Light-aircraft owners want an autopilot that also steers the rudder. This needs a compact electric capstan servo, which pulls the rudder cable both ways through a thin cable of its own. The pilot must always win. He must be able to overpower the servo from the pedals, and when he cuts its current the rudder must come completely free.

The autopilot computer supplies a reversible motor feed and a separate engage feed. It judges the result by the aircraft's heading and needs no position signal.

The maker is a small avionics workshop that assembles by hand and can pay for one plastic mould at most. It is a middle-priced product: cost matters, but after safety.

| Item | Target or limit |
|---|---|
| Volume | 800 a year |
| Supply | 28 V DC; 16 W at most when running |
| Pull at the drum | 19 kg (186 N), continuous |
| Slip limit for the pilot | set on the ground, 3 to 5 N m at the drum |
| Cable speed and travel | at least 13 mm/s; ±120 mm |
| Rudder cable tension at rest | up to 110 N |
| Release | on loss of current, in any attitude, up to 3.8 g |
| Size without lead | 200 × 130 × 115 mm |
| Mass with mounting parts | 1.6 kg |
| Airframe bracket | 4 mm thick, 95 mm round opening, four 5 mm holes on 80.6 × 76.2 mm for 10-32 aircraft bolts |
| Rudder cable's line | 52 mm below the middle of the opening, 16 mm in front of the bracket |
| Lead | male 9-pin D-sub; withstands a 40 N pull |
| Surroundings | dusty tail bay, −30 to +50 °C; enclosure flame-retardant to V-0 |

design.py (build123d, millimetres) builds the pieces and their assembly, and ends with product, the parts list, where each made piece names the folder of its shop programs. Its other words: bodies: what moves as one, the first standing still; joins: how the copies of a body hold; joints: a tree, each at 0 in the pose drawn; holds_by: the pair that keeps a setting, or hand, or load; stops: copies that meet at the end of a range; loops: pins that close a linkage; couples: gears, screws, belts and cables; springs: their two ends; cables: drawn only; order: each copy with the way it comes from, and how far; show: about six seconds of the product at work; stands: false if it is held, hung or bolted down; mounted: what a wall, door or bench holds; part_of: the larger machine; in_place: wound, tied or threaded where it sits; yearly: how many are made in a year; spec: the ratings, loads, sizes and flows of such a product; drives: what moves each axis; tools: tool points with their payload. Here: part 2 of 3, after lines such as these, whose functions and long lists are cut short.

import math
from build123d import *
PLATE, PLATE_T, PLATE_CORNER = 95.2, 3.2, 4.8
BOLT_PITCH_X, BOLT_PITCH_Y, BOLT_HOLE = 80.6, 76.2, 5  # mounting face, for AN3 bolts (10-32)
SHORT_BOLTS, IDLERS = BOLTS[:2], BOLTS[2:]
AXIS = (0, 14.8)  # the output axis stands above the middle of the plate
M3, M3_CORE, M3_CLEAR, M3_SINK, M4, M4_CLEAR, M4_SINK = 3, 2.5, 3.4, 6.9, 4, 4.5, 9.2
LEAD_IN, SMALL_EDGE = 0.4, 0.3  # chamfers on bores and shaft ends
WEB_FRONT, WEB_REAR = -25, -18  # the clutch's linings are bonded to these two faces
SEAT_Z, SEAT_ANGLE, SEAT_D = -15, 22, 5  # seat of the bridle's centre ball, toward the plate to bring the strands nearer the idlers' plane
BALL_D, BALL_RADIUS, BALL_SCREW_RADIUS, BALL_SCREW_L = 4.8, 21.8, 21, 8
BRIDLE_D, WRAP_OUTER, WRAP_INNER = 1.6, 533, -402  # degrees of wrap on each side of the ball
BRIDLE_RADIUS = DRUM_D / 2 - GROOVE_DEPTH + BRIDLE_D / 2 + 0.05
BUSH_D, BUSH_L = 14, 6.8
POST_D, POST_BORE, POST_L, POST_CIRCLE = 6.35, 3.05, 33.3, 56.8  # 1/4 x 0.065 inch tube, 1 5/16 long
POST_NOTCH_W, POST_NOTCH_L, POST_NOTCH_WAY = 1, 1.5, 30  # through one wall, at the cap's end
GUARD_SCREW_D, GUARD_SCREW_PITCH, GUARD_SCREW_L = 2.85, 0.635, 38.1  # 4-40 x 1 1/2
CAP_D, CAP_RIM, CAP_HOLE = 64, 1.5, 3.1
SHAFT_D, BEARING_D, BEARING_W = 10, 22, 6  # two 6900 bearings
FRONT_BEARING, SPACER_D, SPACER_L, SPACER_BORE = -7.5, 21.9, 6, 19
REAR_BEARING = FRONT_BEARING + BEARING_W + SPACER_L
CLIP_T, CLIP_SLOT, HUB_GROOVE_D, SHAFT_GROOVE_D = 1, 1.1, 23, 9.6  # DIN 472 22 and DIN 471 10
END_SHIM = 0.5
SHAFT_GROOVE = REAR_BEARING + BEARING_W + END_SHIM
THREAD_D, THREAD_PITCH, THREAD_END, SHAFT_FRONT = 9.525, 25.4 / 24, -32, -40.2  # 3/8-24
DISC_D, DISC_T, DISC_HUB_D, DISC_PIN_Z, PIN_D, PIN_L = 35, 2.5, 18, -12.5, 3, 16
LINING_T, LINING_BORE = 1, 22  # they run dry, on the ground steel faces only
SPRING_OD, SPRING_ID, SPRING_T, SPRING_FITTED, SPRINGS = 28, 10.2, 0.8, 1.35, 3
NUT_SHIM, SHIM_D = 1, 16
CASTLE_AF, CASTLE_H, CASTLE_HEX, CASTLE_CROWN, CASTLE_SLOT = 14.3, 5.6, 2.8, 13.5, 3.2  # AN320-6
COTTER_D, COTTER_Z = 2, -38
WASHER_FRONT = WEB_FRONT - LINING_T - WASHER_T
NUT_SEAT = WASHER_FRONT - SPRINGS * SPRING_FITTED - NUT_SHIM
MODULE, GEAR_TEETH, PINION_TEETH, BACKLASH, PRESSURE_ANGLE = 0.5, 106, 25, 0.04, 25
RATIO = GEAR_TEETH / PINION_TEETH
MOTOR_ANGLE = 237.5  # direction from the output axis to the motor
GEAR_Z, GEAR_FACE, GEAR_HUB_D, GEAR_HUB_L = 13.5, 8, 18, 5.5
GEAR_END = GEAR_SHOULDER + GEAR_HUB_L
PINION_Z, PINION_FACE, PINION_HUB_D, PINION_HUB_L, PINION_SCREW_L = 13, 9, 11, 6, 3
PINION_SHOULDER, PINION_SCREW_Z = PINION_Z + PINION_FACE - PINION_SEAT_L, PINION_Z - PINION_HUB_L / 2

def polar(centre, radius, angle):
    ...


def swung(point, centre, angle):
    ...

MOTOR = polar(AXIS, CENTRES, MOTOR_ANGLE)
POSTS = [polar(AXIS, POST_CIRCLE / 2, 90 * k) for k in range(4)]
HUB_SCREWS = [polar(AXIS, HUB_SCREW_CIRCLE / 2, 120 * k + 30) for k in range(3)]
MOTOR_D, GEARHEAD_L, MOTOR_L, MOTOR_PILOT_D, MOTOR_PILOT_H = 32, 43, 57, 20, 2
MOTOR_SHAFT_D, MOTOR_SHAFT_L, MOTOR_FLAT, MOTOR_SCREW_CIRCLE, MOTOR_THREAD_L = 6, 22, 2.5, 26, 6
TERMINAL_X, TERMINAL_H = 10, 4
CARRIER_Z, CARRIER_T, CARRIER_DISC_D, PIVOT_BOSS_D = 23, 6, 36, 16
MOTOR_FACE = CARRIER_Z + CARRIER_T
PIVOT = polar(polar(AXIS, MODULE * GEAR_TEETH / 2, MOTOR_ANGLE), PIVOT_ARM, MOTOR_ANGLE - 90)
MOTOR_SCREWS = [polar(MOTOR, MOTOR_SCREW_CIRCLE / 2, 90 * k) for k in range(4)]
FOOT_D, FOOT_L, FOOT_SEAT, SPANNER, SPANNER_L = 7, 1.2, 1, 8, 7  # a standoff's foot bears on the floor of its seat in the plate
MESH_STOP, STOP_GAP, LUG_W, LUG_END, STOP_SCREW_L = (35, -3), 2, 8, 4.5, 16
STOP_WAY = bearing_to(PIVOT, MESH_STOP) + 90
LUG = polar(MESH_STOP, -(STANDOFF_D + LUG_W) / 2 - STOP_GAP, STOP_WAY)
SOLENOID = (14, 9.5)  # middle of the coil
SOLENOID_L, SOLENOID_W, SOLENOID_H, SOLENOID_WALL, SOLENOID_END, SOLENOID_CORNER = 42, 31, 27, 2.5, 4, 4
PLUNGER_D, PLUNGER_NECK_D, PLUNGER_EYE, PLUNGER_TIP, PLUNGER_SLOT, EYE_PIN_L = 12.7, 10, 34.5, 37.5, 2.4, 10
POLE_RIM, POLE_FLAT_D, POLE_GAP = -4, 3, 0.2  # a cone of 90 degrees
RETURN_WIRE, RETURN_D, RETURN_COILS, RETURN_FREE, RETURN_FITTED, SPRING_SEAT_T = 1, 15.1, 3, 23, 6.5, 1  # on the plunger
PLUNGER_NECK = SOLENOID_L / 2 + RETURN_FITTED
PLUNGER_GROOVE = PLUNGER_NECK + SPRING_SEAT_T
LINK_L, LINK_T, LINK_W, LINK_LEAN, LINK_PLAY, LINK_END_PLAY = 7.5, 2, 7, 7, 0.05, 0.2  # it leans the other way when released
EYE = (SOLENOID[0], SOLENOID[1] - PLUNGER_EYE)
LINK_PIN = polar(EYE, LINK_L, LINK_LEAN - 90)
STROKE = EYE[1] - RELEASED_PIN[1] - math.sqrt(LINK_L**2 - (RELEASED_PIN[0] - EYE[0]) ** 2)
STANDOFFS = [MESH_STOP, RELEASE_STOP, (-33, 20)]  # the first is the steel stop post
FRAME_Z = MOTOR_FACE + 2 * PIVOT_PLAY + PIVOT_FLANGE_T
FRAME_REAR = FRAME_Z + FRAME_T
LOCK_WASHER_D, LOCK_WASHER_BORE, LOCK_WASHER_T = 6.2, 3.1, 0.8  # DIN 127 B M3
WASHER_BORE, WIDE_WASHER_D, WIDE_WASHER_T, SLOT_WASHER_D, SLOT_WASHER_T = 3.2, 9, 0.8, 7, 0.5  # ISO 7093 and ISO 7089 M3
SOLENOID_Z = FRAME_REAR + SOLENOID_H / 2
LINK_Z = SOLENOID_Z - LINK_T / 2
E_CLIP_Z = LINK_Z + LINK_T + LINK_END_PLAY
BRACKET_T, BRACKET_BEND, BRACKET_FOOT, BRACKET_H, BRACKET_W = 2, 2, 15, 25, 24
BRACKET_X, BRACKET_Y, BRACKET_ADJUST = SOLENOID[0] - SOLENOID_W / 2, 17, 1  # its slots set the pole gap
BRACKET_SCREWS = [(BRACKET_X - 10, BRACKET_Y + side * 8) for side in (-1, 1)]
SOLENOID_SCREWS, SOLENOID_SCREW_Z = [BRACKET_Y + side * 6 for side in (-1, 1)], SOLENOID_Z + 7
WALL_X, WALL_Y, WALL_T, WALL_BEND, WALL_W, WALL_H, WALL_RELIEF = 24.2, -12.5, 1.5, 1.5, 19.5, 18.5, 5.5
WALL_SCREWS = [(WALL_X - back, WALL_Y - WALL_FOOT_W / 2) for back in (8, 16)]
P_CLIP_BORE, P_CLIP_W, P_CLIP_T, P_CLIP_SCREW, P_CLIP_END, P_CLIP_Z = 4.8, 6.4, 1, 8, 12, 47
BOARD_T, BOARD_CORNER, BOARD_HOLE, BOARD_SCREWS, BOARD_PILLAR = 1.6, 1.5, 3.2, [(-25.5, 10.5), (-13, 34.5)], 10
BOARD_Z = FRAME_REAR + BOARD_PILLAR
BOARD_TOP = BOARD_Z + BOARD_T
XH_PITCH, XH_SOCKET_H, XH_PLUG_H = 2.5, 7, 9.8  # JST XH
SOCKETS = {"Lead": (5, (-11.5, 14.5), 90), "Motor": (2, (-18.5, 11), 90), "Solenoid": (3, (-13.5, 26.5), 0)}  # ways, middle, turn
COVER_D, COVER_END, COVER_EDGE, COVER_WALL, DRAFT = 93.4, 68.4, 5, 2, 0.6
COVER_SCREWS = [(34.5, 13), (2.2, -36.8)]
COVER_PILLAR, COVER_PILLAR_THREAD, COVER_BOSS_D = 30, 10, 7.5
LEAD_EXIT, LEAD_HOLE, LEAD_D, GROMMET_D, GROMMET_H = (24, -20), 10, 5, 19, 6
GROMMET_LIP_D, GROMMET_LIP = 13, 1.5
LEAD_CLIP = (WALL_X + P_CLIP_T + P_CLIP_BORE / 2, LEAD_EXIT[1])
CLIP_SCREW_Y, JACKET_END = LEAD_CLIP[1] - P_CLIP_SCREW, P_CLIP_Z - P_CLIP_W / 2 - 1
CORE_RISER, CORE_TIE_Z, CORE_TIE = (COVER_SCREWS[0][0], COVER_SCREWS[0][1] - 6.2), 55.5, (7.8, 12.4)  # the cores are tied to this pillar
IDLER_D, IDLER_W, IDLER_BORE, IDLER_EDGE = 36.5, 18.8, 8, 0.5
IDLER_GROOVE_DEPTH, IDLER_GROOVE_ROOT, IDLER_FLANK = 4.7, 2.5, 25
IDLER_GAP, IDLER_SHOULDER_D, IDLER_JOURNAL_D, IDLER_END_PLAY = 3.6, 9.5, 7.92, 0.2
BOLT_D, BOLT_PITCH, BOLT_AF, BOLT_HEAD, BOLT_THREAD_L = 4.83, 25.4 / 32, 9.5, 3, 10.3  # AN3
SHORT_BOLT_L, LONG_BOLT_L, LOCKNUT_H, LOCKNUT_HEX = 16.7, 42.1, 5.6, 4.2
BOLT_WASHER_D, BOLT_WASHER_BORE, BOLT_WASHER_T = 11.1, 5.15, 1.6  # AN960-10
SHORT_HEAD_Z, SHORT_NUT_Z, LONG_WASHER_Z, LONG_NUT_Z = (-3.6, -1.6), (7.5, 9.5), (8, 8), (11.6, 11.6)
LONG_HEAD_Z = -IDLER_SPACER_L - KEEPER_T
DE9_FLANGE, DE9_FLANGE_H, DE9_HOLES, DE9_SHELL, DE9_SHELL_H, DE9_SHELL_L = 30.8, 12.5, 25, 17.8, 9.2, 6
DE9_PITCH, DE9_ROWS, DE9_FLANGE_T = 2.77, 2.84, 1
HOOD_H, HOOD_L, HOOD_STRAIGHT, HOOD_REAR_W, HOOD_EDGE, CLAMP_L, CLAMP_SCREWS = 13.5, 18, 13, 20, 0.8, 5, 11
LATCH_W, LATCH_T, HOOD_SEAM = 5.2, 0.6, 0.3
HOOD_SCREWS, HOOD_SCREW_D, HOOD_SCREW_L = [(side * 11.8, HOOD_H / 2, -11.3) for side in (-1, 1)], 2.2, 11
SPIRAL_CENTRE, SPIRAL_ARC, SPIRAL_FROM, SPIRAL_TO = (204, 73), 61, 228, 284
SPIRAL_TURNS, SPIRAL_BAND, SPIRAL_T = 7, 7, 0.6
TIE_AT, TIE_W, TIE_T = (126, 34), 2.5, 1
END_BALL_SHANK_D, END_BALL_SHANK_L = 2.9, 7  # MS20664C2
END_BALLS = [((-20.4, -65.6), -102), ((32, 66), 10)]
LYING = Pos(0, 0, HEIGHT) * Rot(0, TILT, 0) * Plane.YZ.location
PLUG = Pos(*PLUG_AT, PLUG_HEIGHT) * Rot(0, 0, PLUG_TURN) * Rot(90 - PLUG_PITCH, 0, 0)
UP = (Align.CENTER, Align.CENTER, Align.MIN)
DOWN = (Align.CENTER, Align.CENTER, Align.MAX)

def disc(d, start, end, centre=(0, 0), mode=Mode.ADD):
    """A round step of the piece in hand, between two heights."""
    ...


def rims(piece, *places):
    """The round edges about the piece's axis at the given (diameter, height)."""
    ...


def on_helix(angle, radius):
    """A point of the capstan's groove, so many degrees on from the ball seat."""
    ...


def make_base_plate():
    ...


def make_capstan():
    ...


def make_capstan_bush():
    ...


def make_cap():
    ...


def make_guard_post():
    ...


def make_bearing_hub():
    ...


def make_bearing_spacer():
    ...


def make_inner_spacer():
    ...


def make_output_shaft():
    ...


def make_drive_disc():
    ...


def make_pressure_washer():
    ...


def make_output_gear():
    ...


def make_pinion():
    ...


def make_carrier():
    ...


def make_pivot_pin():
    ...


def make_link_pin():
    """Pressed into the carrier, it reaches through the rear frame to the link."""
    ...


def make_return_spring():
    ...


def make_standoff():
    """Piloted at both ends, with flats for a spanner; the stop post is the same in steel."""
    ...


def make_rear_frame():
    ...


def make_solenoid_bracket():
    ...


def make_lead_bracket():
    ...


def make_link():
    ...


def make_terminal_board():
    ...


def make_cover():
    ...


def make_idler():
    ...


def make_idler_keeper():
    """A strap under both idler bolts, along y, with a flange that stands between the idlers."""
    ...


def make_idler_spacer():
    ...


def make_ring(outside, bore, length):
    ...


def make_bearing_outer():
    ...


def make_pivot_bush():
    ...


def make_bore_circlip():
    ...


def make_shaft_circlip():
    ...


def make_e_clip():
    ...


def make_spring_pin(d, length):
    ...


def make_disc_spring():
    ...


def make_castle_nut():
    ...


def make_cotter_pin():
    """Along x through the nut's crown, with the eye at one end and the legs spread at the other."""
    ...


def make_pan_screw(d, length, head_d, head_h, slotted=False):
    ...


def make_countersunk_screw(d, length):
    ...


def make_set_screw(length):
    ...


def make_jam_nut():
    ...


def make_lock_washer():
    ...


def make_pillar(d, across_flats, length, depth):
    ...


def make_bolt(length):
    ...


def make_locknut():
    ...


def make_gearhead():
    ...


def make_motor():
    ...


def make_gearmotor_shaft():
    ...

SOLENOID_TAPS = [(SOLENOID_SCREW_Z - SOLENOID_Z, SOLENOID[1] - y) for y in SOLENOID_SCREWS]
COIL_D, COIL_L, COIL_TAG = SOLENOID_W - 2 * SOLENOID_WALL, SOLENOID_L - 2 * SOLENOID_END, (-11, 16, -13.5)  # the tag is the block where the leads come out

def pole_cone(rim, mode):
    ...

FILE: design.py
def make_solenoid_frame():
    with BuildPart() as frame:
        with BuildSketch(Plane.XZ):
            RectangleRounded(SOLENOID_W, SOLENOID_L, SOLENOID_CORNER)
            Rectangle(COIL_D, COIL_L, mode=Mode.SUBTRACT)
        extrude(amount=SOLENOID_H / 2, both=True)
        disc(PLUNGER_D + 0.2, -COIL_L / 2, POLE_RIM)
        pole_cone(POLE_RIM, Mode.SUBTRACT)
        disc(PLUNGER_D + 0.2, 0, SOLENOID_L / 2, mode=Mode.SUBTRACT)
        with Locations(*[Location((-SOLENOID_W / 2, *p), (0, 90, 0)) for p in SOLENOID_TAPS]):
            Cylinder(M3 / 2, SOLENOID_WALL, align=UP, mode=Mode.SUBTRACT)
    return frame.part


def make_solenoid_coil():
    with BuildPart() as coil:
        Cylinder(COIL_D / 2 - 0.1, COIL_L)
        with Locations((0, 0, 0.25 - COIL_L / 2), (0, 0, COIL_L / 2 - 0.25)):
            Box(COIL_D, SOLENOID_H - 1, 0.5)
        with Locations(COIL_TAG):
            Box(5, 6, 7, align=(Align.MIN, Align.MAX, Align.CENTER))
        Hole(PLUNGER_D / 2 + 0.1)
    return coil.part


def make_solenoid_plunger():
    with BuildPart() as plunger:
        disc(PLUNGER_D, POLE_RIM + POLE_GAP, PLUNGER_NECK)
        pole_cone(POLE_RIM + POLE_GAP, Mode.ADD)
        disc(PLUNGER_NECK_D, PLUNGER_NECK, PLUNGER_GROOVE)
        disc(SHAFT_GROOVE_D, PLUNGER_GROOVE, PLUNGER_GROOVE + CLIP_SLOT)
        disc(PLUNGER_NECK_D, PLUNGER_GROOVE + CLIP_SLOT, PLUNGER_TIP)
        chamfer(rims(plunger, (PLUNGER_NECK_D, PLUNGER_TIP)), LEAD_IN)
        with Locations((0, 0, PLUNGER_EYE - LINK_W / 2 - 0.5)):
            Box(PLUNGER_D, PLUNGER_SLOT, PLUNGER_D, align=UP, mode=Mode.SUBTRACT)
        with Locations(Location((0, 0, PLUNGER_EYE), (90, 0, 0))):
            Cylinder(PIN_D / 2, PLUNGER_D, mode=Mode.SUBTRACT)
    return plunger.part


def make_p_clip():
    """Shut round the lead, which runs along z; its two legs lie on the wall at -x and point to -y."""
    back = -P_CLIP_BORE / 2 - P_CLIP_T
    with BuildPart() as clip:
        with BuildSketch():
            Circle(-back)
            with Locations((back, 0)):
                Rectangle(2 * P_CLIP_T, P_CLIP_END, align=(Align.MIN, Align.MAX))
            Circle(P_CLIP_BORE / 2, mode=Mode.SUBTRACT)
        extrude(amount=P_CLIP_W / 2, both=True)
        with Locations(Location((back, -P_CLIP_SCREW, 0), (0, 90, 0))):
            Hole(WASHER_BORE / 2)
    return clip.part


def make_xh_socket(ways):
    span = (ways - 1) * XH_PITCH
    with BuildPart() as socket:
        Box(span + 4.9, 5.75, XH_SOCKET_H, align=UP)
        with Locations((0, 0, 2)):
            Box(span + 3.3, 4.2, XH_SOCKET_H, align=UP, mode=Mode.SUBTRACT)
            with Locations((-span / 2, 2.5), (span / 2, 2.5)):
                Box(1.2, 2, XH_SOCKET_H, align=UP, mode=Mode.SUBTRACT)  # keyways
    return socket.part


def make_xh_plug(ways):
    span = (ways - 1) * XH_PITCH
    with BuildPart() as plug:
        with Locations((0, 0, 2)):
            Box(span + 3.2, 4.1, XH_PLUG_H - 2, align=UP)
            with Locations((-span / 2, 2.2), (span / 2, 2.2)):
                Box(1.1, 1, XH_PLUG_H - 2, align=UP)  # keys
        with Locations((0, 0, XH_PLUG_H)):
            Box(span + 4.8, 4.1, 1, align=DOWN)
    return plug.part


def make_grommet():
    with BuildPart() as grommet:
        with BuildSketch(Plane.XZ):
            with BuildLine():
                Polyline((GROMMET_D / 2, 0), (LEAD_HOLE / 2, 0), (LEAD_HOLE / 2, -COVER_WALL), (GROMMET_LIP_D / 2, -COVER_WALL), (GROMMET_LIP_D / 2 - 1, -COVER_WALL - GROMMET_LIP), (LEAD_D / 2, -COVER_WALL - GROMMET_LIP), (LEAD_D / 2, GROMMET_H), (LEAD_D / 2 + 0.7, GROMMET_H))
                TangentArc((LEAD_D / 2 + 0.7, GROMMET_H), (GROMMET_D / 2, 0), tangent=(1, 0))
            make_face()
        revolve(axis=Axis.Z)
    return grommet.part


def make_bridle():
    """The turns that lie in the groove; at mid-length they dip to the ball."""
    count = round((WRAP_OUTER - WRAP_INNER) / 10)
    angles = [WRAP_INNER + (WRAP_OUTER - WRAP_INNER) * k / count for k in range(count + 1)]
    radii = [min(BRIDLE_RADIUS, BALL_RADIUS / math.cos(math.radians(a))) if abs(a) < 45 else BRIDLE_RADIUS for a in angles]
    path = Edge.make_spline([on_helix(a, r) for a, r in zip(angles, radii)])
    with BuildPart() as bridle:
        with BuildSketch(Plane(path @ 0, z_dir=path % 0)):
            Circle(BRIDLE_D / 2)
        sweep(path=Wire([path.trim(k / 11, (k + 1) / 11) for k in range(11)]))
    return bridle.part


def make_centre_ball():
    with BuildPart() as ball:
        Sphere(BALL_D / 2)
        with Locations(Rot(90, 0, 0)):
            Cylinder(BRIDLE_D / 2 + 0.02, BALL_D, mode=Mode.SUBTRACT)
    return ball.part


def make_end_ball():
    with BuildPart() as ball:
        Sphere(BALL_D / 2)
        disc(END_BALL_SHANK_D, 0, END_BALL_SHANK_L)
        chamfer(rims(ball, (END_BALL_SHANK_D, END_BALL_SHANK_L)), 0.4)
        Hole(BRIDLE_D / 2)
    return ball.part


def make_spiral_wrap():
    """A band wound round the lead, which lies in an arc about the origin."""
    steps, inner = 12 * SPIRAL_TURNS, LEAD_D / 2 - 0.05
    with BuildPart() as wrap:
        for k in range(steps + 1):
            along = SPIRAL_FROM + (SPIRAL_TO - SPIRAL_FROM) * k / steps
            place = Location(polar((0, 0), SPIRAL_ARC, along), along) * Rot(0, 360 * SPIRAL_TURNS * k / steps, 0)
            with BuildSketch(Plane(place)):
                with Locations((inner + SPIRAL_T / 2, 0)):
                    Rectangle(SPIRAL_T, SPIRAL_BAND)
        loft()
    return wrap.part


def make_cable_tie(width, length):
    """Drawn tight round a bundle of that section."""
    with BuildPart() as tie:
        with BuildSketch():
            RectangleRounded(width + 2 * TIE_T, length + 2 * TIE_T, width / 2 + TIE_T - 0.1)
            with Locations((0, length / 2 + TIE_T / 2)):
                RectangleRounded(5, 4, 0.6, align=(Align.CENTER, Align.MIN))
            RectangleRounded(width - 0.2, length - 0.2, width / 2 - 0.2, mode=Mode.SUBTRACT)
        extrude(amount=TIE_W / 2, both=True)
    return tie.part


# The plug's pieces: it mates toward +z, and the flange's back lies on z = 0.
def de9_outline(inset):
    with BuildSketch() as outline:
        Trapezoid(DE9_SHELL + 1 - 2 * inset, DE9_SHELL_H - 2 * inset, 80, rotation=180)
        fillet(outline.vertices(), 2.8 - inset)
    return outline.sketch


def make_plug_shell():
    with BuildPart() as shell:
        with BuildSketch():
            RectangleRounded(DE9_FLANGE, DE9_FLANGE_H, 1)
        extrude(amount=DE9_FLANGE_T)
        extrude(de9_outline(0), amount=DE9_FLANGE_T + DE9_SHELL_L)
        extrude(de9_outline(0.45), amount=DE9_FLANGE_T + DE9_SHELL_L, mode=Mode.SUBTRACT)
        with GridLocations(DE9_HOLES, 0, 2, 1):
            Hole(GUARD_SCREW_D / 2)
    return shell.part


DE9_PINS = [((k - (count - 1) / 2) * DE9_PITCH, side * DE9_ROWS / 2) for count, side in ((5, 1), (4, -1)) for k in range(count)]


def make_plug_insert():
    with BuildPart() as insert:
        extrude(de9_outline(0.45), amount=DE9_FLANGE_T + 0.5)
        with Locations(*DE9_PINS):
            Hole(0.5)
    return insert.part


def make_plug_pin():
    with BuildPart() as pin:
        disc(1, 0, DE9_SHELL_L)
        fillet(rims(pin, (1, DE9_SHELL_L)), 0.4)
    return pin.part


def make_plug_hood():
    with BuildPart() as hood:
        with BuildSketch(Plane.XZ) as plan:
            Polygon(*[(side * w / 2, -z) for side in (1, -1) for w, z in ((DE9_FLANGE, 0), (DE9_FLANGE, HOOD_STRAIGHT), (HOOD_REAR_W, HOOD_L))[::side]], align=None)
        extrude(amount=HOOD_H / 2, both=True)
        fillet(hood.edges().filter_by(lambda e: e.center().Z < -0.1), HOOD_EDGE)
        extrude(plan.sketch, amount=HOOD_SEAM / 2, both=True, mode=Mode.SUBTRACT)  # the seam between its two shells
        with BuildSketch(Plane.XZ):
            add(plan.sketch_local)
            offset(amount=-HOOD_SEAM)
        extrude(amount=HOOD_SEAM / 2, both=True)
        with Locations(*[(0, -HOOD_H / 2, 2.4 * (k - 1.5) - HOOD_L / 2) for k in range(4)]):
            Box(15, 0.8, 0.8, mode=Mode.SUBTRACT)  # grip grooves
        with Locations((0, HOOD_H / 2, -HOOD_STRAIGHT)):
            Box(15, 1, 6, mode=Mode.SUBTRACT)  # thumb recess
        with Locations(*[Location(p, (-90, 0, 0)) for p in HOOD_SCREWS]):
            Cylinder(HOOD_SCREW_D / 2, HOOD_SCREW_L, align=DOWN, mode=Mode.SUBTRACT)
        for side in (-1, 1):
            disc(GUARD_SCREW_D, -6, 0, (side * DE9_HOLES / 2, 0), Mode.SUBTRACT)
    return hood.part


def make_plug_latch():
    """A latch plate with two flared fingers."""
    half, waist = HOOD_H / 2 - 0.4, HOOD_H / 2 - 2
    with BuildPart() as latch:
        with BuildSketch(Plane.YZ):
            Polygon((0, 0), (half, 0), (half, 1.4), (waist, 2.6), (half - 0.6, 4.4), (half - 0.6 - LATCH_T, 4.6), (waist - LATCH_T, 2.6), (half - LATCH_T, 1.2), (half - LATCH_T, LATCH_T), (0, LATCH_T), align=None)
            mirror(about=Plane.YZ)
        extrude(amount=LATCH_W / 2, both=True)
        Hole(GUARD_SCREW_D / 2)
    return latch.part


def make_plug_clamp():
    with BuildPart() as clamp:
        with BuildSketch(Plane.XY.offset(-CLAMP_L)):
            Circle(LEAD_D / 2 + 0.8)
            Rectangle(CLAMP_SCREWS + 5, 1.6)
            Circle(LEAD_D / 2, mode=Mode.SUBTRACT)
        extrude(amount=CLAMP_L)
        with Locations(*[Location((side * CLAMP_SCREWS / 2, 0, -CLAMP_L / 2), (90, 0, 0)) for side in (-1, 1)]):
            Cylinder(2, 4)  # its two screws, head and nut
    return clamp.part


# ================================================================ places
def on(centre, z=0, turn=0, flip=False):
    """A place in the servo; flipped, the piece's z points toward the cap."""
    return LYING * Pos(*centre, z) * Rot(0, 0, turn) * Rot(0, 180 * flip, 0)


def on_board(socket):
    _, middle, turn = SOCKETS[socket]
    return on(middle, BOARD_TOP, turn)


def point(x, y, z):
    return list((LYING * Pos(x, y, z)).position)


def way(x, y, z):
    return list((Vector(point(x, y, z)) - Vector(point(0, 0, 0))).normalized())


SHAFT_TURN, PINION_TURN = MOTOR_ANGLE + 180 / GEAR_TEETH, MOTOR_ANGLE + 180  # a tooth of the pinion stands in a gap
ACROSS = Rot(0, 90, 0)
SOLENOID_PLACE = on(SOLENOID, SOLENOID_Z) * Rot(90, 0, 0)
STOP_PLACE = on(LUG, CARRIER_Z + CARRIER_T / 2, STOP_WAY) * Rot(0, -90, 0)
SPRING_ENDS = [(SOLENOID[0], SOLENOID[1] - out) for out in (SOLENOID_L / 2, PLUNGER_NECK)]
SPIRAL_Z = LEAD_D / 2 + SPIRAL_T + 0.1
TIE_Z = LEAD_D + TIE_T

if __name__ == "__main__":
    sunk_8, sunk_10 = make_countersunk_screw(M3, 8), make_countersunk_screw(M3, 10)
    pan_6, pan_8 = (make_pan_screw(M3, length, 5.6, 2.4) for length in (6, 8))
    lock_washer, bolt_washer = make_lock_washer(), make_ring(BOLT_WASHER_D, BOLT_WASHER_BORE, BOLT_WASHER_T)
    wide_washer, shim = make_ring(WIDE_WASHER_D, WASHER_BORE, WIDE_WASHER_T), make_ring(SHIM_D, SHAFT_D + 0.1, NUT_SHIM)
    locknut, pivot_bush = make_locknut(), make_pivot_bush()
    bearings = (FRONT_BEARING, REAR_BEARING)
    assembly = Compound(children=[
        LYING * make_base_plate(),  # Base plate-1
        on(AXIS) * make_bearing_hub(),  # Bearing hub-1
        *[on(p, 0, flip=True) * sunk_8 for p in HUB_SCREWS],  # Hub screw
        *[on(AXIS, z) * make_bearing_outer() for z in bearings],  # Bearing outer ring
        *[on(AXIS, z) * make_ring(13.8, SHAFT_D, BEARING_W) for z in bearings],  # Bearing inner ring
        on(AXIS, FRONT_BEARING + BEARING_W) * make_bearing_spacer(),  # Bearing spacer-1
        on(AXIS, FRONT_BEARING + BEARING_W) * make_inner_spacer(),  # Inner spacer-1
        on(AXIS, FRONT_BEARING - CLIP_T) * make_bore_circlip(),  # Bore circlip-1
        on(AXIS, 0, SHAFT_TURN) * make_output_shaft(),  # Output shaft-1
        on(AXIS, SHAFT_GROOVE - END_SHIM) * make_ring(SHIM_D, SHAFT_D + 0.1, END_SHIM),  # End shim-1
        on(AXIS, SHAFT_GROOVE) * make_shaft_circlip(),  # Shaft circlip-1
        on(AXIS, GEAR_Z, SHAFT_TURN) * make_output_gear(),  # Output gear-1
        on(AXIS, GEAR_END) * wide_washer,  # Gear washer-1
        on(AXIS, GEAR_END + WIDE_WASHER_T) * pan_8,  # Gear screw-1
        on(AXIS, 0, SHAFT_TURN) * make_drive_disc(),  # Drive disc-1
        on(AXIS, DISC_PIN_Z, SHAFT_TURN) * ACROSS * make_spring_pin(PIN_D, PIN_L),  # Shaft pin-1
        *[on(AXIS, z) * make_ring(DISC_D, LINING_BORE, LINING_T) for z in (WEB_REAR, WEB_FRONT - LINING_T)],  # Friction lining
        on(AXIS, 0, SEAT_ANGLE) * make_capstan(),  # Capstan-1
        on(AXIS, (WEB_FRONT + WEB_REAR - BUSH_L) / 2) * make_capstan_bush(),  # Capstan bush-1
        on(AXIS, 0, SEAT_ANGLE) * make_bridle(),  # Bridle-1
        on(polar(AXIS, BALL_RADIUS, SEAT_ANGLE), SEAT_Z, SEAT_ANGLE) * make_centre_ball(),  # Centre ball-1
        on(polar(AXIS, BALL_SCREW_RADIUS, SEAT_ANGLE), SEAT_Z - BALL_D / 2 - BALL_SCREW_L, flip=True) * make_set_screw(BALL_SCREW_L),  # Ball set screw-1
        on(AXIS, WASHER_FRONT, SHAFT_TURN) * make_pressure_washer(),  # Pressure washer-1
        *[on(AXIS, WASHER_FRONT - (k + k % 2) * SPRING_FITTED, flip=k % 2 == 0) * make_disc_spring() for k in range(SPRINGS)],  # Disc spring
        on(AXIS, NUT_SEAT) * shim,  # Nut shim-1
        on(AXIS, NUT_SEAT, SHAFT_TURN, flip=True) * make_castle_nut(),  # Castle nut-1
        on(AXIS, COTTER_Z, SHAFT_TURN) * make_cotter_pin(),  # Cotter pin-1
        *[on(p, -POST_L, POST_NOTCH_WAY) * make_guard_post() for p in POSTS],  # Guard post
        on(AXIS, -POST_L, flip=True) * make_cap(),  # Cap-1
        *[on(p, -POST_L - CAP_RIM, flip=True) * make_pan_screw(GUARD_SCREW_D, GUARD_SCREW_L, 5.3, 2) for p in POSTS],  # Guard screw
        on(MESH_STOP, PLATE_T - FOOT_SEAT) * make_standoff(),  # Stop post-1
        *[on(p, PLATE_T - FOOT_SEAT) * make_standoff() for p in STANDOFFS[1:]],  # Standoff
        *[on(p, 0, flip=True) * sunk_8 for p in STANDOFFS],  # Standoff screw
        on(PIVOT, PLATE_T) * pivot_bush,  # Pivot bush-1
        on(PIVOT, FRAME_Z, flip=True) * pivot_bush,  # Pivot bush-2
        on((0, 0), CARRIER_Z) * make_carrier(),  # Carrier-1
        on(PIVOT) * make_pivot_pin(),  # Pivot pin-1
        on(LINK_PIN) * make_link_pin(),  # Link pin-1
        STOP_PLACE * Pos(0, 0, STOP_SCREW_L - STOP_GAP - LUG_W / 2) * make_set_screw(STOP_SCREW_L),  # Stop screw-1
        STOP_PLACE * Pos(0, 0, LUG_W / 2) * make_jam_nut(),  # Jam nut-1
        on(MOTOR, MOTOR_FACE) * make_gearhead(),  # Gearhead-1
        on(MOTOR, MOTOR_FACE + GEARHEAD_L) * make_motor(),  # Motor-1
        on(MOTOR, MOTOR_FACE, PINION_TURN) * make_gearmotor_shaft(),  # Gearmotor shaft-1
        *[on(p, CARRIER_Z, flip=True) * sunk_10 for p in MOTOR_SCREWS],  # Motor screw
        on(MOTOR, PINION_Z, PINION_TURN) * make_pinion(),  # Pinion-1
        on(MOTOR, PINION_SCREW_Z, PINION_TURN) * ACROSS * Pos(0, 0, MOTOR_FLAT - 0.02 + PINION_SCREW_L) * make_set_screw(PINION_SCREW_L),  # Pinion screw-1
        on((0, 0), FRAME_Z) * make_rear_frame(),  # Rear frame-1
        *[on(p, FRAME_REAR) * wide_washer for p in STANDOFFS],  # Frame flat washer
        *[on(p, FRAME_REAR + WIDE_WASHER_T) * lock_washer for p in STANDOFFS],  # Frame washer
        *[on(p, FRAME_REAR + WIDE_WASHER_T + LOCK_WASHER_T) * pan_8 for p in STANDOFFS],  # Frame screw
        on((0, 0), FRAME_REAR) * make_solenoid_bracket(),  # Solenoid bracket-1
        *[on(p, FRAME_REAR + BRACKET_T) * make_ring(SLOT_WASHER_D, WASHER_BORE, SLOT_WASHER_T) for p in BRACKET_SCREWS],  # Bracket flat washer
        *[on(p, FRAME_REAR + BRACKET_T + SLOT_WASHER_T) * lock_washer for p in BRACKET_SCREWS],  # Bracket washer
        *[on(p, FRAME_REAR + BRACKET_T + SLOT_WASHER_T + LOCK_WASHER_T) * pan_8 for p in BRACKET_SCREWS],  # Bracket screw
        SOLENOID_PLACE * make_solenoid_frame(),  # Solenoid frame-1
        SOLENOID_PLACE * make_solenoid_coil(),  # Solenoid coil-1
        SOLENOID_PLACE * make_solenoid_plunger(),  # Solenoid plunger-1
        SOLENOID_PLACE * Pos(0, 0, SOLENOID_L / 2) * make_return_spring(),  # Return spring-1
        SOLENOID_PLACE * Pos(0, 0, PLUNGER_NECK) * make_ring(SHIM_D, PLUNGER_NECK_D + 0.1, SPRING_SEAT_T),  # Spring seat-1
        SOLENOID_PLACE * Pos(0, 0, PLUNGER_GROOVE) * Rot(0, 0, 90) * make_shaft_circlip(),  # Plunger circlip-1
        *[on((BRACKET_X - BRACKET_T, y), SOLENOID_SCREW_Z, 180) * ACROSS * lock_washer for y in SOLENOID_SCREWS],  # Solenoid washer
        *[on((BRACKET_X - BRACKET_T - LOCK_WASHER_T, y), SOLENOID_SCREW_Z, 180) * ACROSS * pan_6 for y in SOLENOID_SCREWS],  # Solenoid screw
        on(EYE, SOLENOID_Z) * make_spring_pin(PIN_D, EYE_PIN_L),  # Plunger pin-1
        on(EYE, LINK_Z, LINK_LEAN - 90) * make_link(),  # Link-1
        on(LINK_PIN, E_CLIP_Z + 0.05, 90) * make_e_clip(),  # Link clip-1
        on((0, 0), FRAME_REAR) * make_lead_bracket(),  # Lead bracket-1
        *[on(p, FRAME_Z, flip=True) * make_countersunk_screw(M3, 6) for p in WALL_SCREWS],  # Lead bracket screw
        on(LEAD_CLIP, P_CLIP_Z) * make_p_clip(),  # Lead clip-1
        on((WALL_X + 2 * P_CLIP_T, CLIP_SCREW_Y), P_CLIP_Z) * ACROSS * pan_6,  # Lead clip screw-1
        *[on(p, FRAME_REAR) * make_pillar(M3, 5.5, BOARD_PILLAR, BOARD_PILLAR / 2) for p in BOARD_SCREWS],  # Board pillar
        *[on(p, FRAME_Z, flip=True) * sunk_8 for p in BOARD_SCREWS],  # Board pillar screw
        on((0, 0), BOARD_Z) * make_terminal_board(),  # Terminal board-1
        *[on(p, BOARD_TOP) * lock_washer for p in BOARD_SCREWS],  # Board washer
        *[on(p, BOARD_TOP + LOCK_WASHER_T) * pan_6 for p in BOARD_SCREWS],  # Board screw
        on_board("Lead") * make_xh_socket(SOCKETS["Lead"][0]),  # Lead socket-1
        on_board("Lead") * make_xh_plug(SOCKETS["Lead"][0]),  # Lead plug-1
        on_board("Motor") * make_xh_socket(SOCKETS["Motor"][0]),  # Motor socket-1
        on_board("Motor") * make_xh_plug(SOCKETS["Motor"][0]),  # Motor plug-1
        on_board("Solenoid") * make_xh_socket(SOCKETS["Solenoid"][0]),  # Solenoid socket-1
        on_board("Solenoid") * make_xh_plug(SOCKETS["Solenoid"][0]),  # Solenoid plug-1
        *[on(p, FRAME_REAR) * make_pillar(M4, 7, COVER_PILLAR, COVER_PILLAR_THREAD) for p in COVER_SCREWS],  # Cover pillar
        *[on(p, FRAME_Z, flip=True) * make_countersunk_screw(M4, 8) for p in COVER_SCREWS],  # Cover pillar screw
        LYING * make_cover(),  # Cover-1
        *[on(p, COVER_END) * make_pan_screw(M4, 10, 8, 3.1) for p in COVER_SCREWS],  # Cover screw
        on(LEAD_EXIT, COVER_END) * make_grommet(),  # Grommet-1
        on(polar(COVER_SCREWS[0], (CORE_TIE[1] - CORE_TIE[0]) / 2, -90), CORE_TIE_Z) * make_cable_tie(*CORE_TIE),  # Core tie-1
        *[on(p, 0, flip=True) * make_idler_spacer() for p in IDLERS],  # Idler spacer
        *[on(p, -IDLER_GAP - IDLER_W / 2 - IDLER_END_PLAY / 2) * make_idler() for p in IDLERS],  # Idler
        on((0, -BOLT_PITCH_Y / 2), LONG_HEAD_Z, -90) * make_idler_keeper(),  # Idler keeper-1
        on(IDLERS[0], LONG_HEAD_Z, flip=True) * make_bolt(LONG_BOLT_L),  # Idler bolt-1

        on(IDLERS[1], LONG_HEAD_Z, flip=True) * make_bolt(LONG_BOLT_L),  # Idler bolt-2
        *[on(p, z, flip=True) * make_bolt(SHORT_BOLT_L) for p, z in zip(SHORT_BOLTS, SHORT_HEAD_Z)],  # Short bolt
        *[on(p, -BOLT_WASHER_T) * bolt_washer for p in SHORT_BOLTS],  # Washer
        *[on(p, z - BOLT_WASHER_T) * bolt_washer for p, z in zip(SHORT_BOLTS, SHORT_NUT_Z)],  # Washer
        *[on(p, z) * bolt_washer for p, z in zip(IDLERS, LONG_WASHER_Z)],  # Washer
        *[on(p, z) * locknut for p, z in zip([*SHORT_BOLTS, IDLERS[1]], [*SHORT_NUT_Z, LONG_NUT_Z[1]])],  # Locknut
        on(IDLERS[0], LONG_NUT_Z[0]) * locknut,  # Idler locknut-1
        *[Location((*p, BALL_D / 2), heading) * ACROSS * make_end_ball() for p, heading in END_BALLS],  # End ball
        Pos(*SPIRAL_CENTRE, SPIRAL_Z) * make_spiral_wrap(),  # Spiral wrap-1
        Pos(*TIE_AT, TIE_Z) * Plane.YZ.location * make_cable_tie(LEAD_D, 2 * LEAD_D),  # Cable tie-1
        PLUG * make_plug_hood(),  # Plug hood-1
        PLUG * make_plug_shell(),  # Plug shell-1
        PLUG * make_plug_insert(),  # Plug insert-1
        *[PLUG * Pos(*p) * make_plug_pin() for p in DE9_PINS],  # Plug pin
        *[PLUG * Pos(side * DE9_HOLES / 2, 0, DE9_FLANGE_T) * make_plug_latch() for side in (-1, 1)],  # Plug latch
        *[PLUG * Pos(side * DE9_HOLES / 2, 0, DE9_FLANGE_T + LATCH_T) * make_pan_screw(GUARD_SCREW_D, 6.4, 5, 2, slotted=True) for side in (-1, 1)],  # Plug screw
        *[PLUG * Location(p, (-90, 0, 0)) * make_pan_screw(HOOD_SCREW_D, HOOD_SCREW_L, 4.4, 1.3, slotted=True) for p in HOOD_SCREWS],  # Hood screw
        PLUG * Pos(0, 0, -HOOD_L) * make_plug_clamp(),  # Plug clamp-1
    ])


# ================================================================ cables
def smooth(points, given=None):
    """A cable on the frame through points, with the directions given for some of them."""
    points, out = [Vector(p) for p in points], []
    for k, p in enumerate(points):
        before, after = p - points[max(k - 1, 0)], points[min(k + 1, len(points) - 1)] - p
        mean = sum((step.normalized() for step in (before, after) if step.length), Vector())
        out.append(["frame", list(p), list(Vector((given or {}).get(k, (given or {}).get(k - len(points), mean))).normalized())])
    return out


def dressed(corners, bodies=None):
    """A wire in the servo along straight runs with round corners; bodies names what carries its first points."""
    corners = [Vector(point(*p)) for p in corners]
    runs = [(b - a).normalized() for a, b in zip(corners, corners[1:])]
    marks = [(corners[0], runs[0])]
    for corner, into, out in zip(corners[1:], runs, runs[1:]):
        back = WIRE_BEND * math.tan(math.radians(into.get_angle(out)) / 2)
        marks += [(corner - into * back, into), (corner + out * back, out)]
    marks.append((corners[-1], runs[-1]))
    marks = [m for m, ahead in zip(marks, marks[1:]) if (ahead[0] - m[0]).length > 0.5] + marks[-1:]
    return [[(bodies or {}).get(k, "frame"), list(p), list(d)] for k, (p, d) in enumerate(marks)]


def contact(socket, k):
    ways, middle, turn = SOCKETS[socket]
    return polar(middle, (k - (ways - 1) / 2) * XH_PITCH, turn)


def alongside(corners, aside):
    """The corners of a wire that keeps its place in a bundle; aside is that place on the first run."""
    corners, aside = [Vector(p) for p in corners], Vector(aside)
    runs = [(b - a).normalized() for a, b in zip(corners, corners[1:])]
    out = [corners[0] + aside]
    for corner, into, ahead in zip(corners[1:], runs, runs[1:]):
        mitre = aside - into * (aside.dot(ahead) / (1 + into.dot(ahead)))
        out.append(corner + mitre)
        aside = mitre - ahead * mitre.dot(ahead)
    return [tuple(p) for p in [*out, corners[-1] + aside]]


def lead_core(k):
    """One of the lead's five cores: from its plug over the solenoid, down the cover pillar, and behind the lead bracket into the jacket."""
    x, y = CORE_RISER
    bundle = [(SOLENOID[0], y, WIRE_LEVEL), (x, y, WIRE_LEVEL), (x, y, CORE_TIE_Z - 6), (x, WALL_Y, CORE_DIP), (*LEAD_CLIP, CORE_DIP), (*LEAD_CLIP, JACKET_END + 1)]
    start, route = contact("Lead", k), alongside(bundle, (0, (k - 2) * 0.65, (k % 2 - 0.4) * 1.2))
    return dressed([(*start, PLUG_TOP), (*start, route[0][2]), *route])


def motor_wire(k):
    """From a brush terminal along the motor's side to its plug; the free length takes up the swing."""
    x, rear = MOTOR[0] + (2 * k - 1) * TERMINAL_X, MOTOR_FACE + GEARHEAD_L + MOTOR_L + TERMINAL_H - 1
    y, end, level = MOTOR[1] + math.sqrt((MOTOR_D / 2 + WIRE_D) ** 2 - TERMINAL_X**2), contact("Motor", 1 - k), WIRE_LEVEL - 2
    return dressed([(x, MOTOR[1] + 1.4, rear), (x, y, rear), (x, y, level), (*end, level), (*end, PLUG_TOP)], dict.fromkeys(range(3), "carrier"))


def coil_wire(k):
    """From the coil's terminal block over the bracket to its plug."""
    start, end = (SOLENOID[0] + COIL_TAG[0], SOLENOID[1] - COIL_TAG[2] + 4 * k - 2), contact("Solenoid", 2 * k)
    level = SOLENOID_Z + COIL_TAG[1] - 1
    return dressed([(*start, level), (BRACKET_X - BRACKET_T, start[1], level), (*end, level), (*end, PLUG_TOP)])


def bridle_tail(wrap, outward, stowed, floor, ball):
    """A free end of the bridle, from the groove round the guard to its ball."""
    x, y, z = on_helix(wrap, BRIDLE_RADIUS)
    start, tangent = swung((AXIS[0] + x, AXIS[1] + y), AXIS, SEAT_ANGLE), polar((0, 0), outward, SEAT_ANGLE + wrap + 90)
    end, heading = (*ball[0], BALL_D / 2), (*polar((0, 0), 1, ball[1]), 0)
    return smooth([point(*start, z), *[point(*p) for p in stowed], *floor, end], {0: way(*tangent, 0), -1: heading})


def lead():
    wrap = [((*polar(SPIRAL_CENTRE, SPIRAL_ARC, a), SPIRAL_Z), (*polar((0, 0), 1, a - 90), 0)) for a in range(SPIRAL_TO + 4, SPIRAL_FROM - 5, -16)]
    clamp, into = (PLUG * Pos(0, 0, -HOOD_L)).position, Plane(PLUG).z_dir
    tie_out, tie_back = ((*TIE_AT, TIE_Z + LEAD_D / 2), (1, 0, 0)), ((*TIE_AT, TIE_Z - LEAD_D / 2), (-1, 0, 0))
    inside = [(LEAD_CLIP, JACKET_END), (LEAD_CLIP, P_CLIP_Z + P_CLIP_W / 2), (LEAD_EXIT, COVER_END - COVER_WALL - GROMMET_LIP), (LEAD_EXIT, COVER_END + GROMMET_H)]
    lengths = [
        [*[(point(*p, z), way(0, 0, 1)) for p, z in inside], tie_out],
        [tie_out, ((166, 32.5, 9.6), (1, 0.25, 0)), ((207, 49, 9.6), (1, 0.35, 0)), ((227, 52, 8.5), (1, -0.05, -0.1)), ((242, 35, 5), (0, -1, -0.1)), wrap[0]],
        [*wrap, tie_back, ((100, 25, 2.6), (-1, -1, 0)), ((84, -6, 2.6), (-0.1, -1, 0)), ((98.5, -24.5, 2.6), (1, -0.1, 0)), (clamp - into * (CLAMP_L - 1), into), (clamp, into)],
    ]
    return [[["frame", list(p), list(Vector(d).normalized())] for p, d in marks] for marks in lengths]


WIRE_D, WIRE_BEND = 1.2, 4.2  # 22 AWG
PLUG_TOP = BOARD_TOP + XH_PLUG_H
WIRE_LEVEL, CORE_DIP = SOLENOID_Z + SOLENOID_H / 2 + 2, FRAME_REAR + 2.5


# ================================================================ the product
def made(folder, material, finish, **more):
    return {"folder": folder, "material": material, "finish": finish, **more}


def bought(name, material, finish, **more):
    return {"bought": name, "material": material, "finish": finish, **more}


def thread(male, d, pitch, start, end):
    return {"male": male, "d": d, "pitch": pitch, "from": list(start), "to": list(end)}


def along(male, d, pitch, start, end, centre=(0, 0)):
    return thread(male, d, pitch, (*centre, start), (*centre, end))


def copies(name, *numbers):
    return [f"{name}-{n}" for n in numbers]


def put(names, direction, travel):
    return {"put": [names] if isinstance(names, str) else names, "from": direction, "travel": travel}


ALUMINIUM, STAINLESS, GEAR_STEEL = "aluminium 6061-T6", "stainless steel 303", "alloy steel 42CrMo4"
GOLD, CADMIUM, BRIGHT = "#c4a869 aluminium", "#c9a24e zinc steel", "#d2cdc2 aluminium"
GEARMOTOR = "planetary gear motor 32 mm, 28 V, 190:1, 26 rpm, 1.2 N m (2 peak), 0.3 A, D-shaft 6 x 5.5 on ball bearings for 220 N"
SOLENOID_UNIT = "frame solenoid 42 x 31 x 27, one winding of 8 ohm, class F, 0.8 A continuous (5 W): 80 N at 0.2 mm, 15 N at 2.2; 1.6 A for pulling in: 24 N at 3.5"
DE9, BRIDLE = "D-sub plug DE-9 male, 5 A, with hood, latch plates and cable clamp", "bridle cable 1.6 mm 7x7, 2.1 kN, with swaged balls"
FRONT, REAR = way(0, 0, -1), way(0, 0, 1)
PIN_WAY, PINION_SCREW_WAY = way(*polar((0, 0), 1, SHAFT_TURN), 0), way(*polar((0, 0), 1, PINION_TURN), 0)
STOP_FROM, PLUG_FROM = way(*polar((0, 0), -1, STOP_WAY), 0), list(Plane(PLUG).z_dir)
SLIP_TORQUE, GEARMOTOR_RATED, GEARMOTOR_RPM, MESH_EFFICIENCY, TURNS = 5, 1.2, 26, 0.95, 1
IDLER_TURN = round(360 * BRIDLE_RADIUS / (IDLER_D / 2 - IDLER_GROOVE_DEPTH + BRIDLE_D / 2))  # for one turn of the capstan
MOUNTING_BOLTS = [*copies("Short bolt", 1, 2), *copies("Idler bolt", 1, 2)]
PLUG_PARTS = ["Plug hood-1", "Plug shell-1", "Plug insert-1", "Plug clamp-1", *copies("Plug pin", *range(1, 10)), *copies("Plug latch", 1, 2), *copies("Plug screw", 1, 2), *copies("Hood screw", 1, 2)]

product = {
    "name": "Autopilot capstan servo",
    "yearly": 800,
    "pieces": {
        "Base plate": made("base_plate", ALUMINIUM, GOLD, threads=[along(False, GUARD_SCREW_D, GUARD_SCREW_PITCH, 0, PLATE_T, p) for p in POSTS]),
        "Capstan": made("capstan", ALUMINIUM, BRIGHT),
        "Capstan bush": made("capstan_bush", "phosphor bronze", "bronze"),
        "Cap": made("cap", ALUMINIUM, GOLD),
        "Guard post": made("guard_post", ALUMINIUM, BRIGHT),
        "Cover": made("cover", "ABS V0", "#2c2d30 plastic"),
        "Idler": made("idler", "acetal (POM)", "#eddcae plastic"),
        "Idler spacer": made("idler_spacer", STAINLESS, "stainless steel"),
        "Idler keeper": made("idler_keeper", "stainless steel 304", "stainless steel"),
        "Bearing hub": made("bearing_hub", ALUMINIUM, GOLD),
        "Bearing spacer": made("bearing_spacer", ALUMINIUM, "aluminium"),
        "Inner spacer": made("inner_spacer", ALUMINIUM, "aluminium"),
        "Output shaft": made("output_shaft", STAINLESS, "stainless steel", threads=[along(True, THREAD_D, THREAD_PITCH, SHAFT_FRONT, THREAD_END)]),
        "Drive disc": made("drive_disc", STAINLESS, "stainless steel"),
        "Pressure washer": made("pressure_washer", "stainless steel 304", "stainless steel"),
        "Output gear": made("output_gear", GEAR_STEEL, "blackened steel"),
        "Pinion": made("pinion", GEAR_STEEL, "blackened steel"),
        "Carrier": made("carrier", ALUMINIUM, GOLD, threads=[thread(False, M3, 0.5, *[(*polar(LUG, side * LUG_W / 2, STOP_WAY), CARRIER_T / 2) for side in (-1, 1)])]),
        "Pivot pin": made("pivot_pin", STAINLESS, "stainless steel"),
        "Link pin": made("link_pin", STAINLESS, "stainless steel"),
        "Return spring": made("return_spring", "stainless steel 304", "stainless steel"),
        "Standoff": made("standoff", ALUMINIUM, "aluminium"),
        "Stop post": made("stop_post", STAINLESS, "stainless steel"),
        "Rear frame": made("rear_frame", ALUMINIUM, GOLD),
        "Solenoid bracket": made("solenoid_bracket", "aluminium 5052-H32", "aluminium"),
        "Lead bracket": made("lead_bracket", "steel DC01", "zinc steel"),
        "Link": made("link", "phosphor bronze", "bronze"),
        "Terminal board": made("terminal_board", "FR4", "green plastic"),
        "Gearhead": bought(GEARMOTOR, "steel", "steel", grams=185, threads=[along(False, M3, 0.5, 0, MOTOR_THREAD_L, (x - MOTOR[0], y - MOTOR[1])) for x, y in MOTOR_SCREWS]),
        "Motor": bought(GEARMOTOR, "steel", "zinc steel", grams=175),
        "Gearmotor shaft": bought(GEARMOTOR, "steel", "steel", grams=8),
        "Solenoid frame": bought(SOLENOID_UNIT, "steel", "zinc steel", grams=92, threads=[thread(False, M3, 0.5, (-SOLENOID_W / 2, *p), (-COIL_D / 2, *p)) for p in SOLENOID_TAPS]),
        "Solenoid coil": bought(SOLENOID_UNIT, "copper wire", "#b9662f plastic", grams=70),
        "Solenoid plunger": bought(SOLENOID_UNIT, "steel", "steel", grams=38),
        "Friction lining": bought("friction disc for torque limiters 35 x 22 x 1, moulded, asbestos-free, friction 0.35 dry on steel, 2 MPa", "moulded friction material", "#6b4526 plastic", grams=1.1),
        "Bearing outer ring": {"bought": "BEARING 6900"},
        "Bearing inner ring": {"bought": "BEARING 6900"},
        "Pivot bush": bought("flanged sintered bush 5 x 9 x 5, flange 13 x 2", "sintered bronze", "bronze", grams=2.4),
        "Bore circlip": bought("bore circlip DIN 472 22 x 1, groove 23 x 1.1", "spring steel", "blackened steel", grams=1.1),
        **{f"{name} circlip": bought("shaft circlip DIN 471 10 x 1, groove 9.6 x 1.1", "spring steel", "blackened steel", grams=0.4) for name in ("Shaft", "Plunger")},
        "Link clip": {"bought": "DIN6799 3.2"},
        "End shim": bought("shim ring 10 x 16 x 0.5, steel, DIN 988", "steel", "steel"),
        **{name: bought("shim ring 10 x 16 x 1, steel, DIN 988", "steel", "steel") for name in ("Nut shim", "Spring seat")},
        "Disc spring": bought("Belleville washer 28 x 10.2 x 0.8, free height 1.75, 500 N as fitted", "spring steel", "blackened steel", grams=3.3),
        "Castle nut": bought("castle nut AN320-6, 3/8-24", "steel", CADMIUM, threads=[along(False, THREAD_D, THREAD_PITCH, 0, CASTLE_H)]),
        "Cotter pin": bought("opened split pin ISO1234 2 x 20, zinc-plated steel", "mild steel", "zinc steel", flexible=True),
        "Shaft pin": bought("slotted spring pin ISO 8752 3 x 16, heavy duty, 6.32 kN", "spring steel", "blackened steel", flexible=True),
        "Plunger pin": bought("slotted spring pin ISO 8752 3 x 10, heavy duty, 6.32 kN", "spring steel", "blackened steel", flexible=True),
        # Set screws, countersunk screws and the gear's screw go in with thread locker; cover, guard and clip screws with a nylon patch; no joins are listed for these
        "Hub screw": {"bought": "ISO10642 M3x8"},
        "Standoff screw": {"bought": "ISO10642 M3x8"},
        "Lead bracket screw": {"bought": "ISO10642 M3x6"},
        "Motor screw": {"bought": "ISO10642 M3x10"},
        "Board pillar screw": {"bought": "ISO10642 M3x8"},
        "Cover pillar screw": {"bought": "ISO10642 M4x8"},
        "Frame screw": {"bought": "ISO7045 M3x8"},
        "Bracket screw": {"bought": "ISO7045 M3x8"},
        "Gear screw": {"bought": "ISO7045 M3x8"},
        "Lead clip screw": {"bought": "ISO7045 M3x6"},
        **{name: bought("large washer ISO7093 M3, 9 x 0.8, zinc steel", "mild steel", "zinc steel", grams=0.35) for name in ("Frame flat washer", "Gear washer")},
        "Bracket flat washer": {"bought": "ISO7089 M3"},
        **{f"{name} washer": bought("spring lock washer M3, DIN 127 B, 3.1 x 6.2 x 0.8", "spring steel", "zinc steel") for name in ("Frame", "Bracket", "Solenoid", "Board")},
        "Solenoid screw": {"bought": "ISO7045 M3x6"},
        "Board screw": {"bought": "ISO7045 M3x6"},
        "Cover screw": {"bought": "ISO7045 M4x10", "finish": "blackened steel"},
        "Ball set screw": {"bought": "ISO4026 M3x8"},
        "Pinion screw": {"bought": "ISO4026 M3x3"},
        "Stop screw": {"bought": "ISO4026 M3x16"},
        "Jam nut": {"bought": "ISO4032 M3"},
        "Guard screw": bought("pan head screw 4-40 x 1 1/2", "steel", "zinc steel", threads=[along(True, GUARD_SCREW_D, GUARD_SCREW_PITCH, 0, -GUARD_SCREW_L)]),
        "Board pillar": bought("hexagon standoff M3 x 10, female-female, 5.5 across flats, brass", "brass", "brass", grams=1.76, threads=[along(False, M3, 0.5, end, BOARD_PILLAR / 2) for end in (0, BOARD_PILLAR)]),
        "Cover pillar": bought("hexagon standoff M4 x 30, female-female, 7 across flats, brass", "brass", "brass", grams=9.18,
                               threads=[along(False, M4, 0.7, 0, COVER_PILLAR_THREAD), along(False, M4, 0.7, COVER_PILLAR, COVER_PILLAR - COVER_PILLAR_THREAD)]),
        "Short bolt": bought("aircraft bolt AN3-5A, 10-32", "steel", CADMIUM, hosted=True, threads=[along(True, BOLT_D, BOLT_PITCH, BOLT_THREAD_L - SHORT_BOLT_L, -SHORT_BOLT_L)]),
        "Idler bolt": bought("aircraft bolt AN3-15A, 10-32", "steel", "#bdb49c zinc steel", hosted=True, threads=[along(True, BOLT_D, BOLT_PITCH, BOLT_THREAD_L - LONG_BOLT_L, -LONG_BOLT_L)]),
        **{name: bought("nylon-insert lock nut AN365-1032", "steel", finish, threads=[along(False, BOLT_D, BOLT_PITCH, 0, LOCKNUT_H)])
           for name, finish in (("Locknut", CADMIUM), ("Idler locknut", "#cfc8c0 zinc steel"))},
        "Washer": bought("washer AN960-10", "steel", "#cbbf9f zinc steel"),
        "Bridle": bought(BRIDLE, "stainless steel", "#9a968c stainless steel", grams=4, flexible=True),
        "Centre ball": bought(BRIDLE, "stainless steel", "stainless steel"),
        "End ball": bought("swaged cable ball with shank MS20664C2", "stainless steel", "stainless steel"),
        "Grommet": bought("domed rubber grommet, hole 10, panel 2, cable 5", "rubber CR", "black rubber"),
        "Spiral wrap": bought("spiral cable wrap 6 mm", "polyethylene", "#d5def0 plastic", flexible=True),
        **{f"{name} tie": bought("cable tie 2.5 x 100, nylon, 80 N", "nylon", "black plastic", flexible=True) for name in ("Cable", "Core")},
        "Lead clip": bought("nylon P-clip 4.8 mm, 6.4 wide, M3", "nylon", "black plastic", grams=0.3),
        **{f"{name} socket": bought(f"board header JST B{ways}B-XH-A, 3 A", "nylon", "white plastic", grams=0.2 * ways) for name, (ways, *_) in SOCKETS.items()},
        **{f"{name} plug": bought(f"keyed plug JST XHP-{ways}, 3 A", "nylon", "#e8e2d0 plastic", grams=0.1 * ways) for name, (ways, *_) in SOCKETS.items()},
        "Plug hood": bought(DE9, "plastic", "black plastic", grams=6),
        "Plug shell": bought(DE9, "steel", "#c8b45a zinc steel"),
        "Plug insert": bought(DE9, "plastic", "#1f4a2a plastic"),
        "Plug pin": bought(DE9, "brass", "gold"),
        "Plug latch": bought(DE9, "steel", "#cdb08e zinc steel"),
        "Plug screw": bought(DE9, "steel", "zinc steel"),
        "Hood screw": bought(DE9, "steel", "copper"),
        "Plug clamp": bought(DE9, "steel", "copper"),
    },
    "bodies": {
        "frame": ["Base plate-1"],
        "shaft": ["Output shaft-1", "Output gear-1", "Gear washer-1", "Gear screw-1", "Drive disc-1", "Shaft pin-1", "Pressure washer-1", "Inner spacer-1", "End shim-1", "Shaft circlip-1",
                  "Nut shim-1", "Castle nut-1", "Cotter pin-1", *copies("Bearing inner ring", 1, 2), *copies("Disc spring", 1, 2, 3)],
        "drum": ["Capstan-1", "Capstan bush-1", *copies("Friction lining", 1, 2), "Bridle-1", "Centre ball-1", "Ball set screw-1"],
        "carrier": ["Carrier-1", "Pivot pin-1", "Link pin-1", "Link clip-1", "Stop screw-1", "Jam nut-1", "Gearhead-1", "Motor-1", *copies("Motor screw", 1, 2, 3, 4)],
        "pinion": ["Pinion-1", "Gearmotor shaft-1", "Pinion screw-1"],
        "plunger": ["Solenoid plunger-1", "Plunger pin-1", "Spring seat-1", "Plunger circlip-1"],
        "link": ["Link-1"],
        "near idler": ["Idler-1"],
        "far idler": ["Idler-2"],
    },
    "joins": [
        *[[f"Bearing outer ring-{n}", "Bearing hub-1", "press"] for n in (1, 2)],
        *[[f"Bearing inner ring-{n}", "Output shaft-1", "press"] for n in (1, 2)],
        ["Bore circlip-1", "Bearing hub-1", "snap"], ["Shaft circlip-1", "Output shaft-1", "snap"], ["Link clip-1", "Link pin-1", "snap"],
        ["Shaft pin-1", "Drive disc-1", "press"], ["Shaft pin-1", "Output shaft-1", "press"],
        ["Plunger pin-1", "Solenoid plunger-1", "press"], ["Capstan bush-1", "Capstan-1", "press"],
        *[[f"Friction lining-{n}", "Capstan-1", "glue"] for n in (1, 2)],
        ["Pivot bush-1", "Base plate-1", "press"], ["Pivot bush-2", "Rear frame-1", "press"],
        ["Pivot pin-1", "Carrier-1", "press"], ["Link pin-1", "Carrier-1", "press"],
        ["Plunger circlip-1", "Solenoid plunger-1", "snap"], ["Grommet-1", "Cover-1", "snap"],
        *[[f"{name} socket-1", "Terminal board-1", "solder"] for name in SOCKETS],
        *[[f"{name} plug-1", f"{name} socket-1", "press"] for name in SOCKETS],  # a friction lock that a hand pulls apart
    ],
    "joints": [
        # The drum has no stop; its groove and the bridle allow one turn each way
        {"name": "capstan", "type": "hinge", "on": "frame", "moves": "shaft", "at": point(*AXIS, 0), "axis": REAR, "range": [-360 * TURNS, 360 * TURNS]},
        {"name": "slip clutch", "type": "hinge", "on": "shaft", "moves": "drum", "at": point(*AXIS, (WEB_FRONT + WEB_REAR) / 2), "axis": REAR, "holds_by": ["Friction lining-2", "Pressure washer-1"]},
        {"name": "release", "type": "hinge", "on": "frame", "moves": "carrier", "at": point(*PIVOT, CARRIER_Z), "axis": FRONT},
        {"name": "pinion", "type": "hinge", "on": "carrier", "moves": "pinion", "at": point(*MOTOR, MOTOR_FACE), "axis": REAR},
        {"name": "plunger", "type": "slide", "on": "frame", "moves": "plunger", "at": point(*SOLENOID, SOLENOID_Z), "axis": way(0, -1, 0), "range": [0, STROKE]},
        {"name": "link", "type": "hinge", "on": "plunger", "moves": "link", "at": point(*EYE, SOLENOID_Z), "axis": REAR},
        *[{"name": name, "type": "hinge", "on": "frame", "moves": name, "at": point(*p, -IDLER_GAP - IDLER_W / 2), "axis": REAR} for name, p in zip(("near idler", "far idler"), IDLERS)],
    ],
    "loops": [{"between": ["link", "carrier"], "at": point(*LINK_PIN, SOLENOID_Z), "axis": REAR}],
    "stops": [{"joint": "plunger", "at": 0, "between": ["Stop screw-1", "Stop post-1"]}, {"joint": "plunger", "at": STROKE, "between": ["Carrier-1", "Standoff-1"]}],
    # The gears are coupled only while engaged; released, the capstan turns freely
    "couples": [{"follows": "pinion", "drive": "capstan", "ratio": -RATIO, "between": ["Pinion-1", "Output gear-1"]}],
    "springs": [{"copy": "Return spring-1", "from": ["frame", point(*SPRING_ENDS[0], SOLENOID_Z)], "to": ["plunger", point(*SPRING_ENDS[1], SOLENOID_Z)]}],
    "drives": [
        {"joint": "capstan", "by": ["Gearhead-1", "Gearmotor shaft-1"], "rated": round(GEARMOTOR_RATED * RATIO * MESH_EFFICIENCY, 1), "peak": SLIP_TORQUE, "speed": round(6 * GEARMOTOR_RPM / RATIO), "brake": False},
        # In mesh, on the holding and on the pulling current; the force falls off as the gap opens.
        {"joint": "plunger", "by": ["Solenoid frame-1", "Solenoid plunger-1"], "rated": 80, "peak": 98, "speed": 100, "brake": False},
    ],
    "tools": [{"on": "Capstan-1", "at": point(*polar(AXIS, BRIDLE_RADIUS, 180), SEAT_Z), "payload_kg": 19}],  # the bridle's pull
    # Supply: 28 V DC from the autopilot computer, through the DE-9 plug and five cores of the lead.
    #   Motor rail, cores 1 and 2: the computer's bridge, 0.3 A rated and 1.2 A stalled, reversed by polarity;
    #     on to the brushes by the board's capacitors and the two-way plug.
    #   Engage rail, cores 5 and 4: 1.4 A at most, through the breaker and the pilot's disconnect switch, which so cuts the drive;
    #     on to the coil by the board's fuse, its current regulator (1.6 A for 0.2 s at engaging and at the motor's next five starts, otherwise 0.8 A) and the three-way plug.
    #   Core 3 is the shield. There is no brake, encoder, sensor or fan.
    "cables": [
        *[{"d": LEAD_D, "finish": "#8e8e8c plastic", "through": length} for length in lead()],  # one cable, in three lengths that meet at tie and wrap
        *[{"d": WIRE_D, "finish": f"{colour} plastic", "through": lead_core(k)} for k, colour in enumerate(("red", "black", "green", "blue", "orange"))],
        *[{"d": WIRE_D, "finish": f"{colour} plastic", "through": motor_wire(k)} for k, colour in enumerate(("black", "red"))],
        *[{"d": WIRE_D, "finish": f"{colour} plastic", "through": coil_wire(k)} for k, colour in enumerate(("orange", "blue"))],
        {"d": BRIDLE_D, "finish": "stainless steel", "through": bridle_tail(WRAP_OUTER, 1,
            [(-19.7, -3.3, -19), (-11, -13, -17), (-1, -21, -14.2), (10, -25, -10.5), (16, -33, -4.5), (8, -43, -2), (-15, -47, -1.9), (-46, -48.5, -1.5)], [(-11.4, -55.5, 4.6)], END_BALLS[0])},
        {"d": BRIDLE_D, "finish": "stainless steel", "through": bridle_tail(WRAP_INNER, -1,
            [(16.5, -9, -10.6), (3, -19.5, -8.5), (-12, -21.5, -6), (-25, -10, -4.5), (-33, 15, -2.3), (-20, 39, -1.9), (0, 47.6, -2), (22, 47, -2.5), (40, 45.4, -3), (46.5, 42, -2.8), (51, 32, -2.5), (56, -5, -2)], [(8, 62, 14)], END_BALLS[1])},
    ],
    "order": [
        {"put": ["Base plate-1"]},
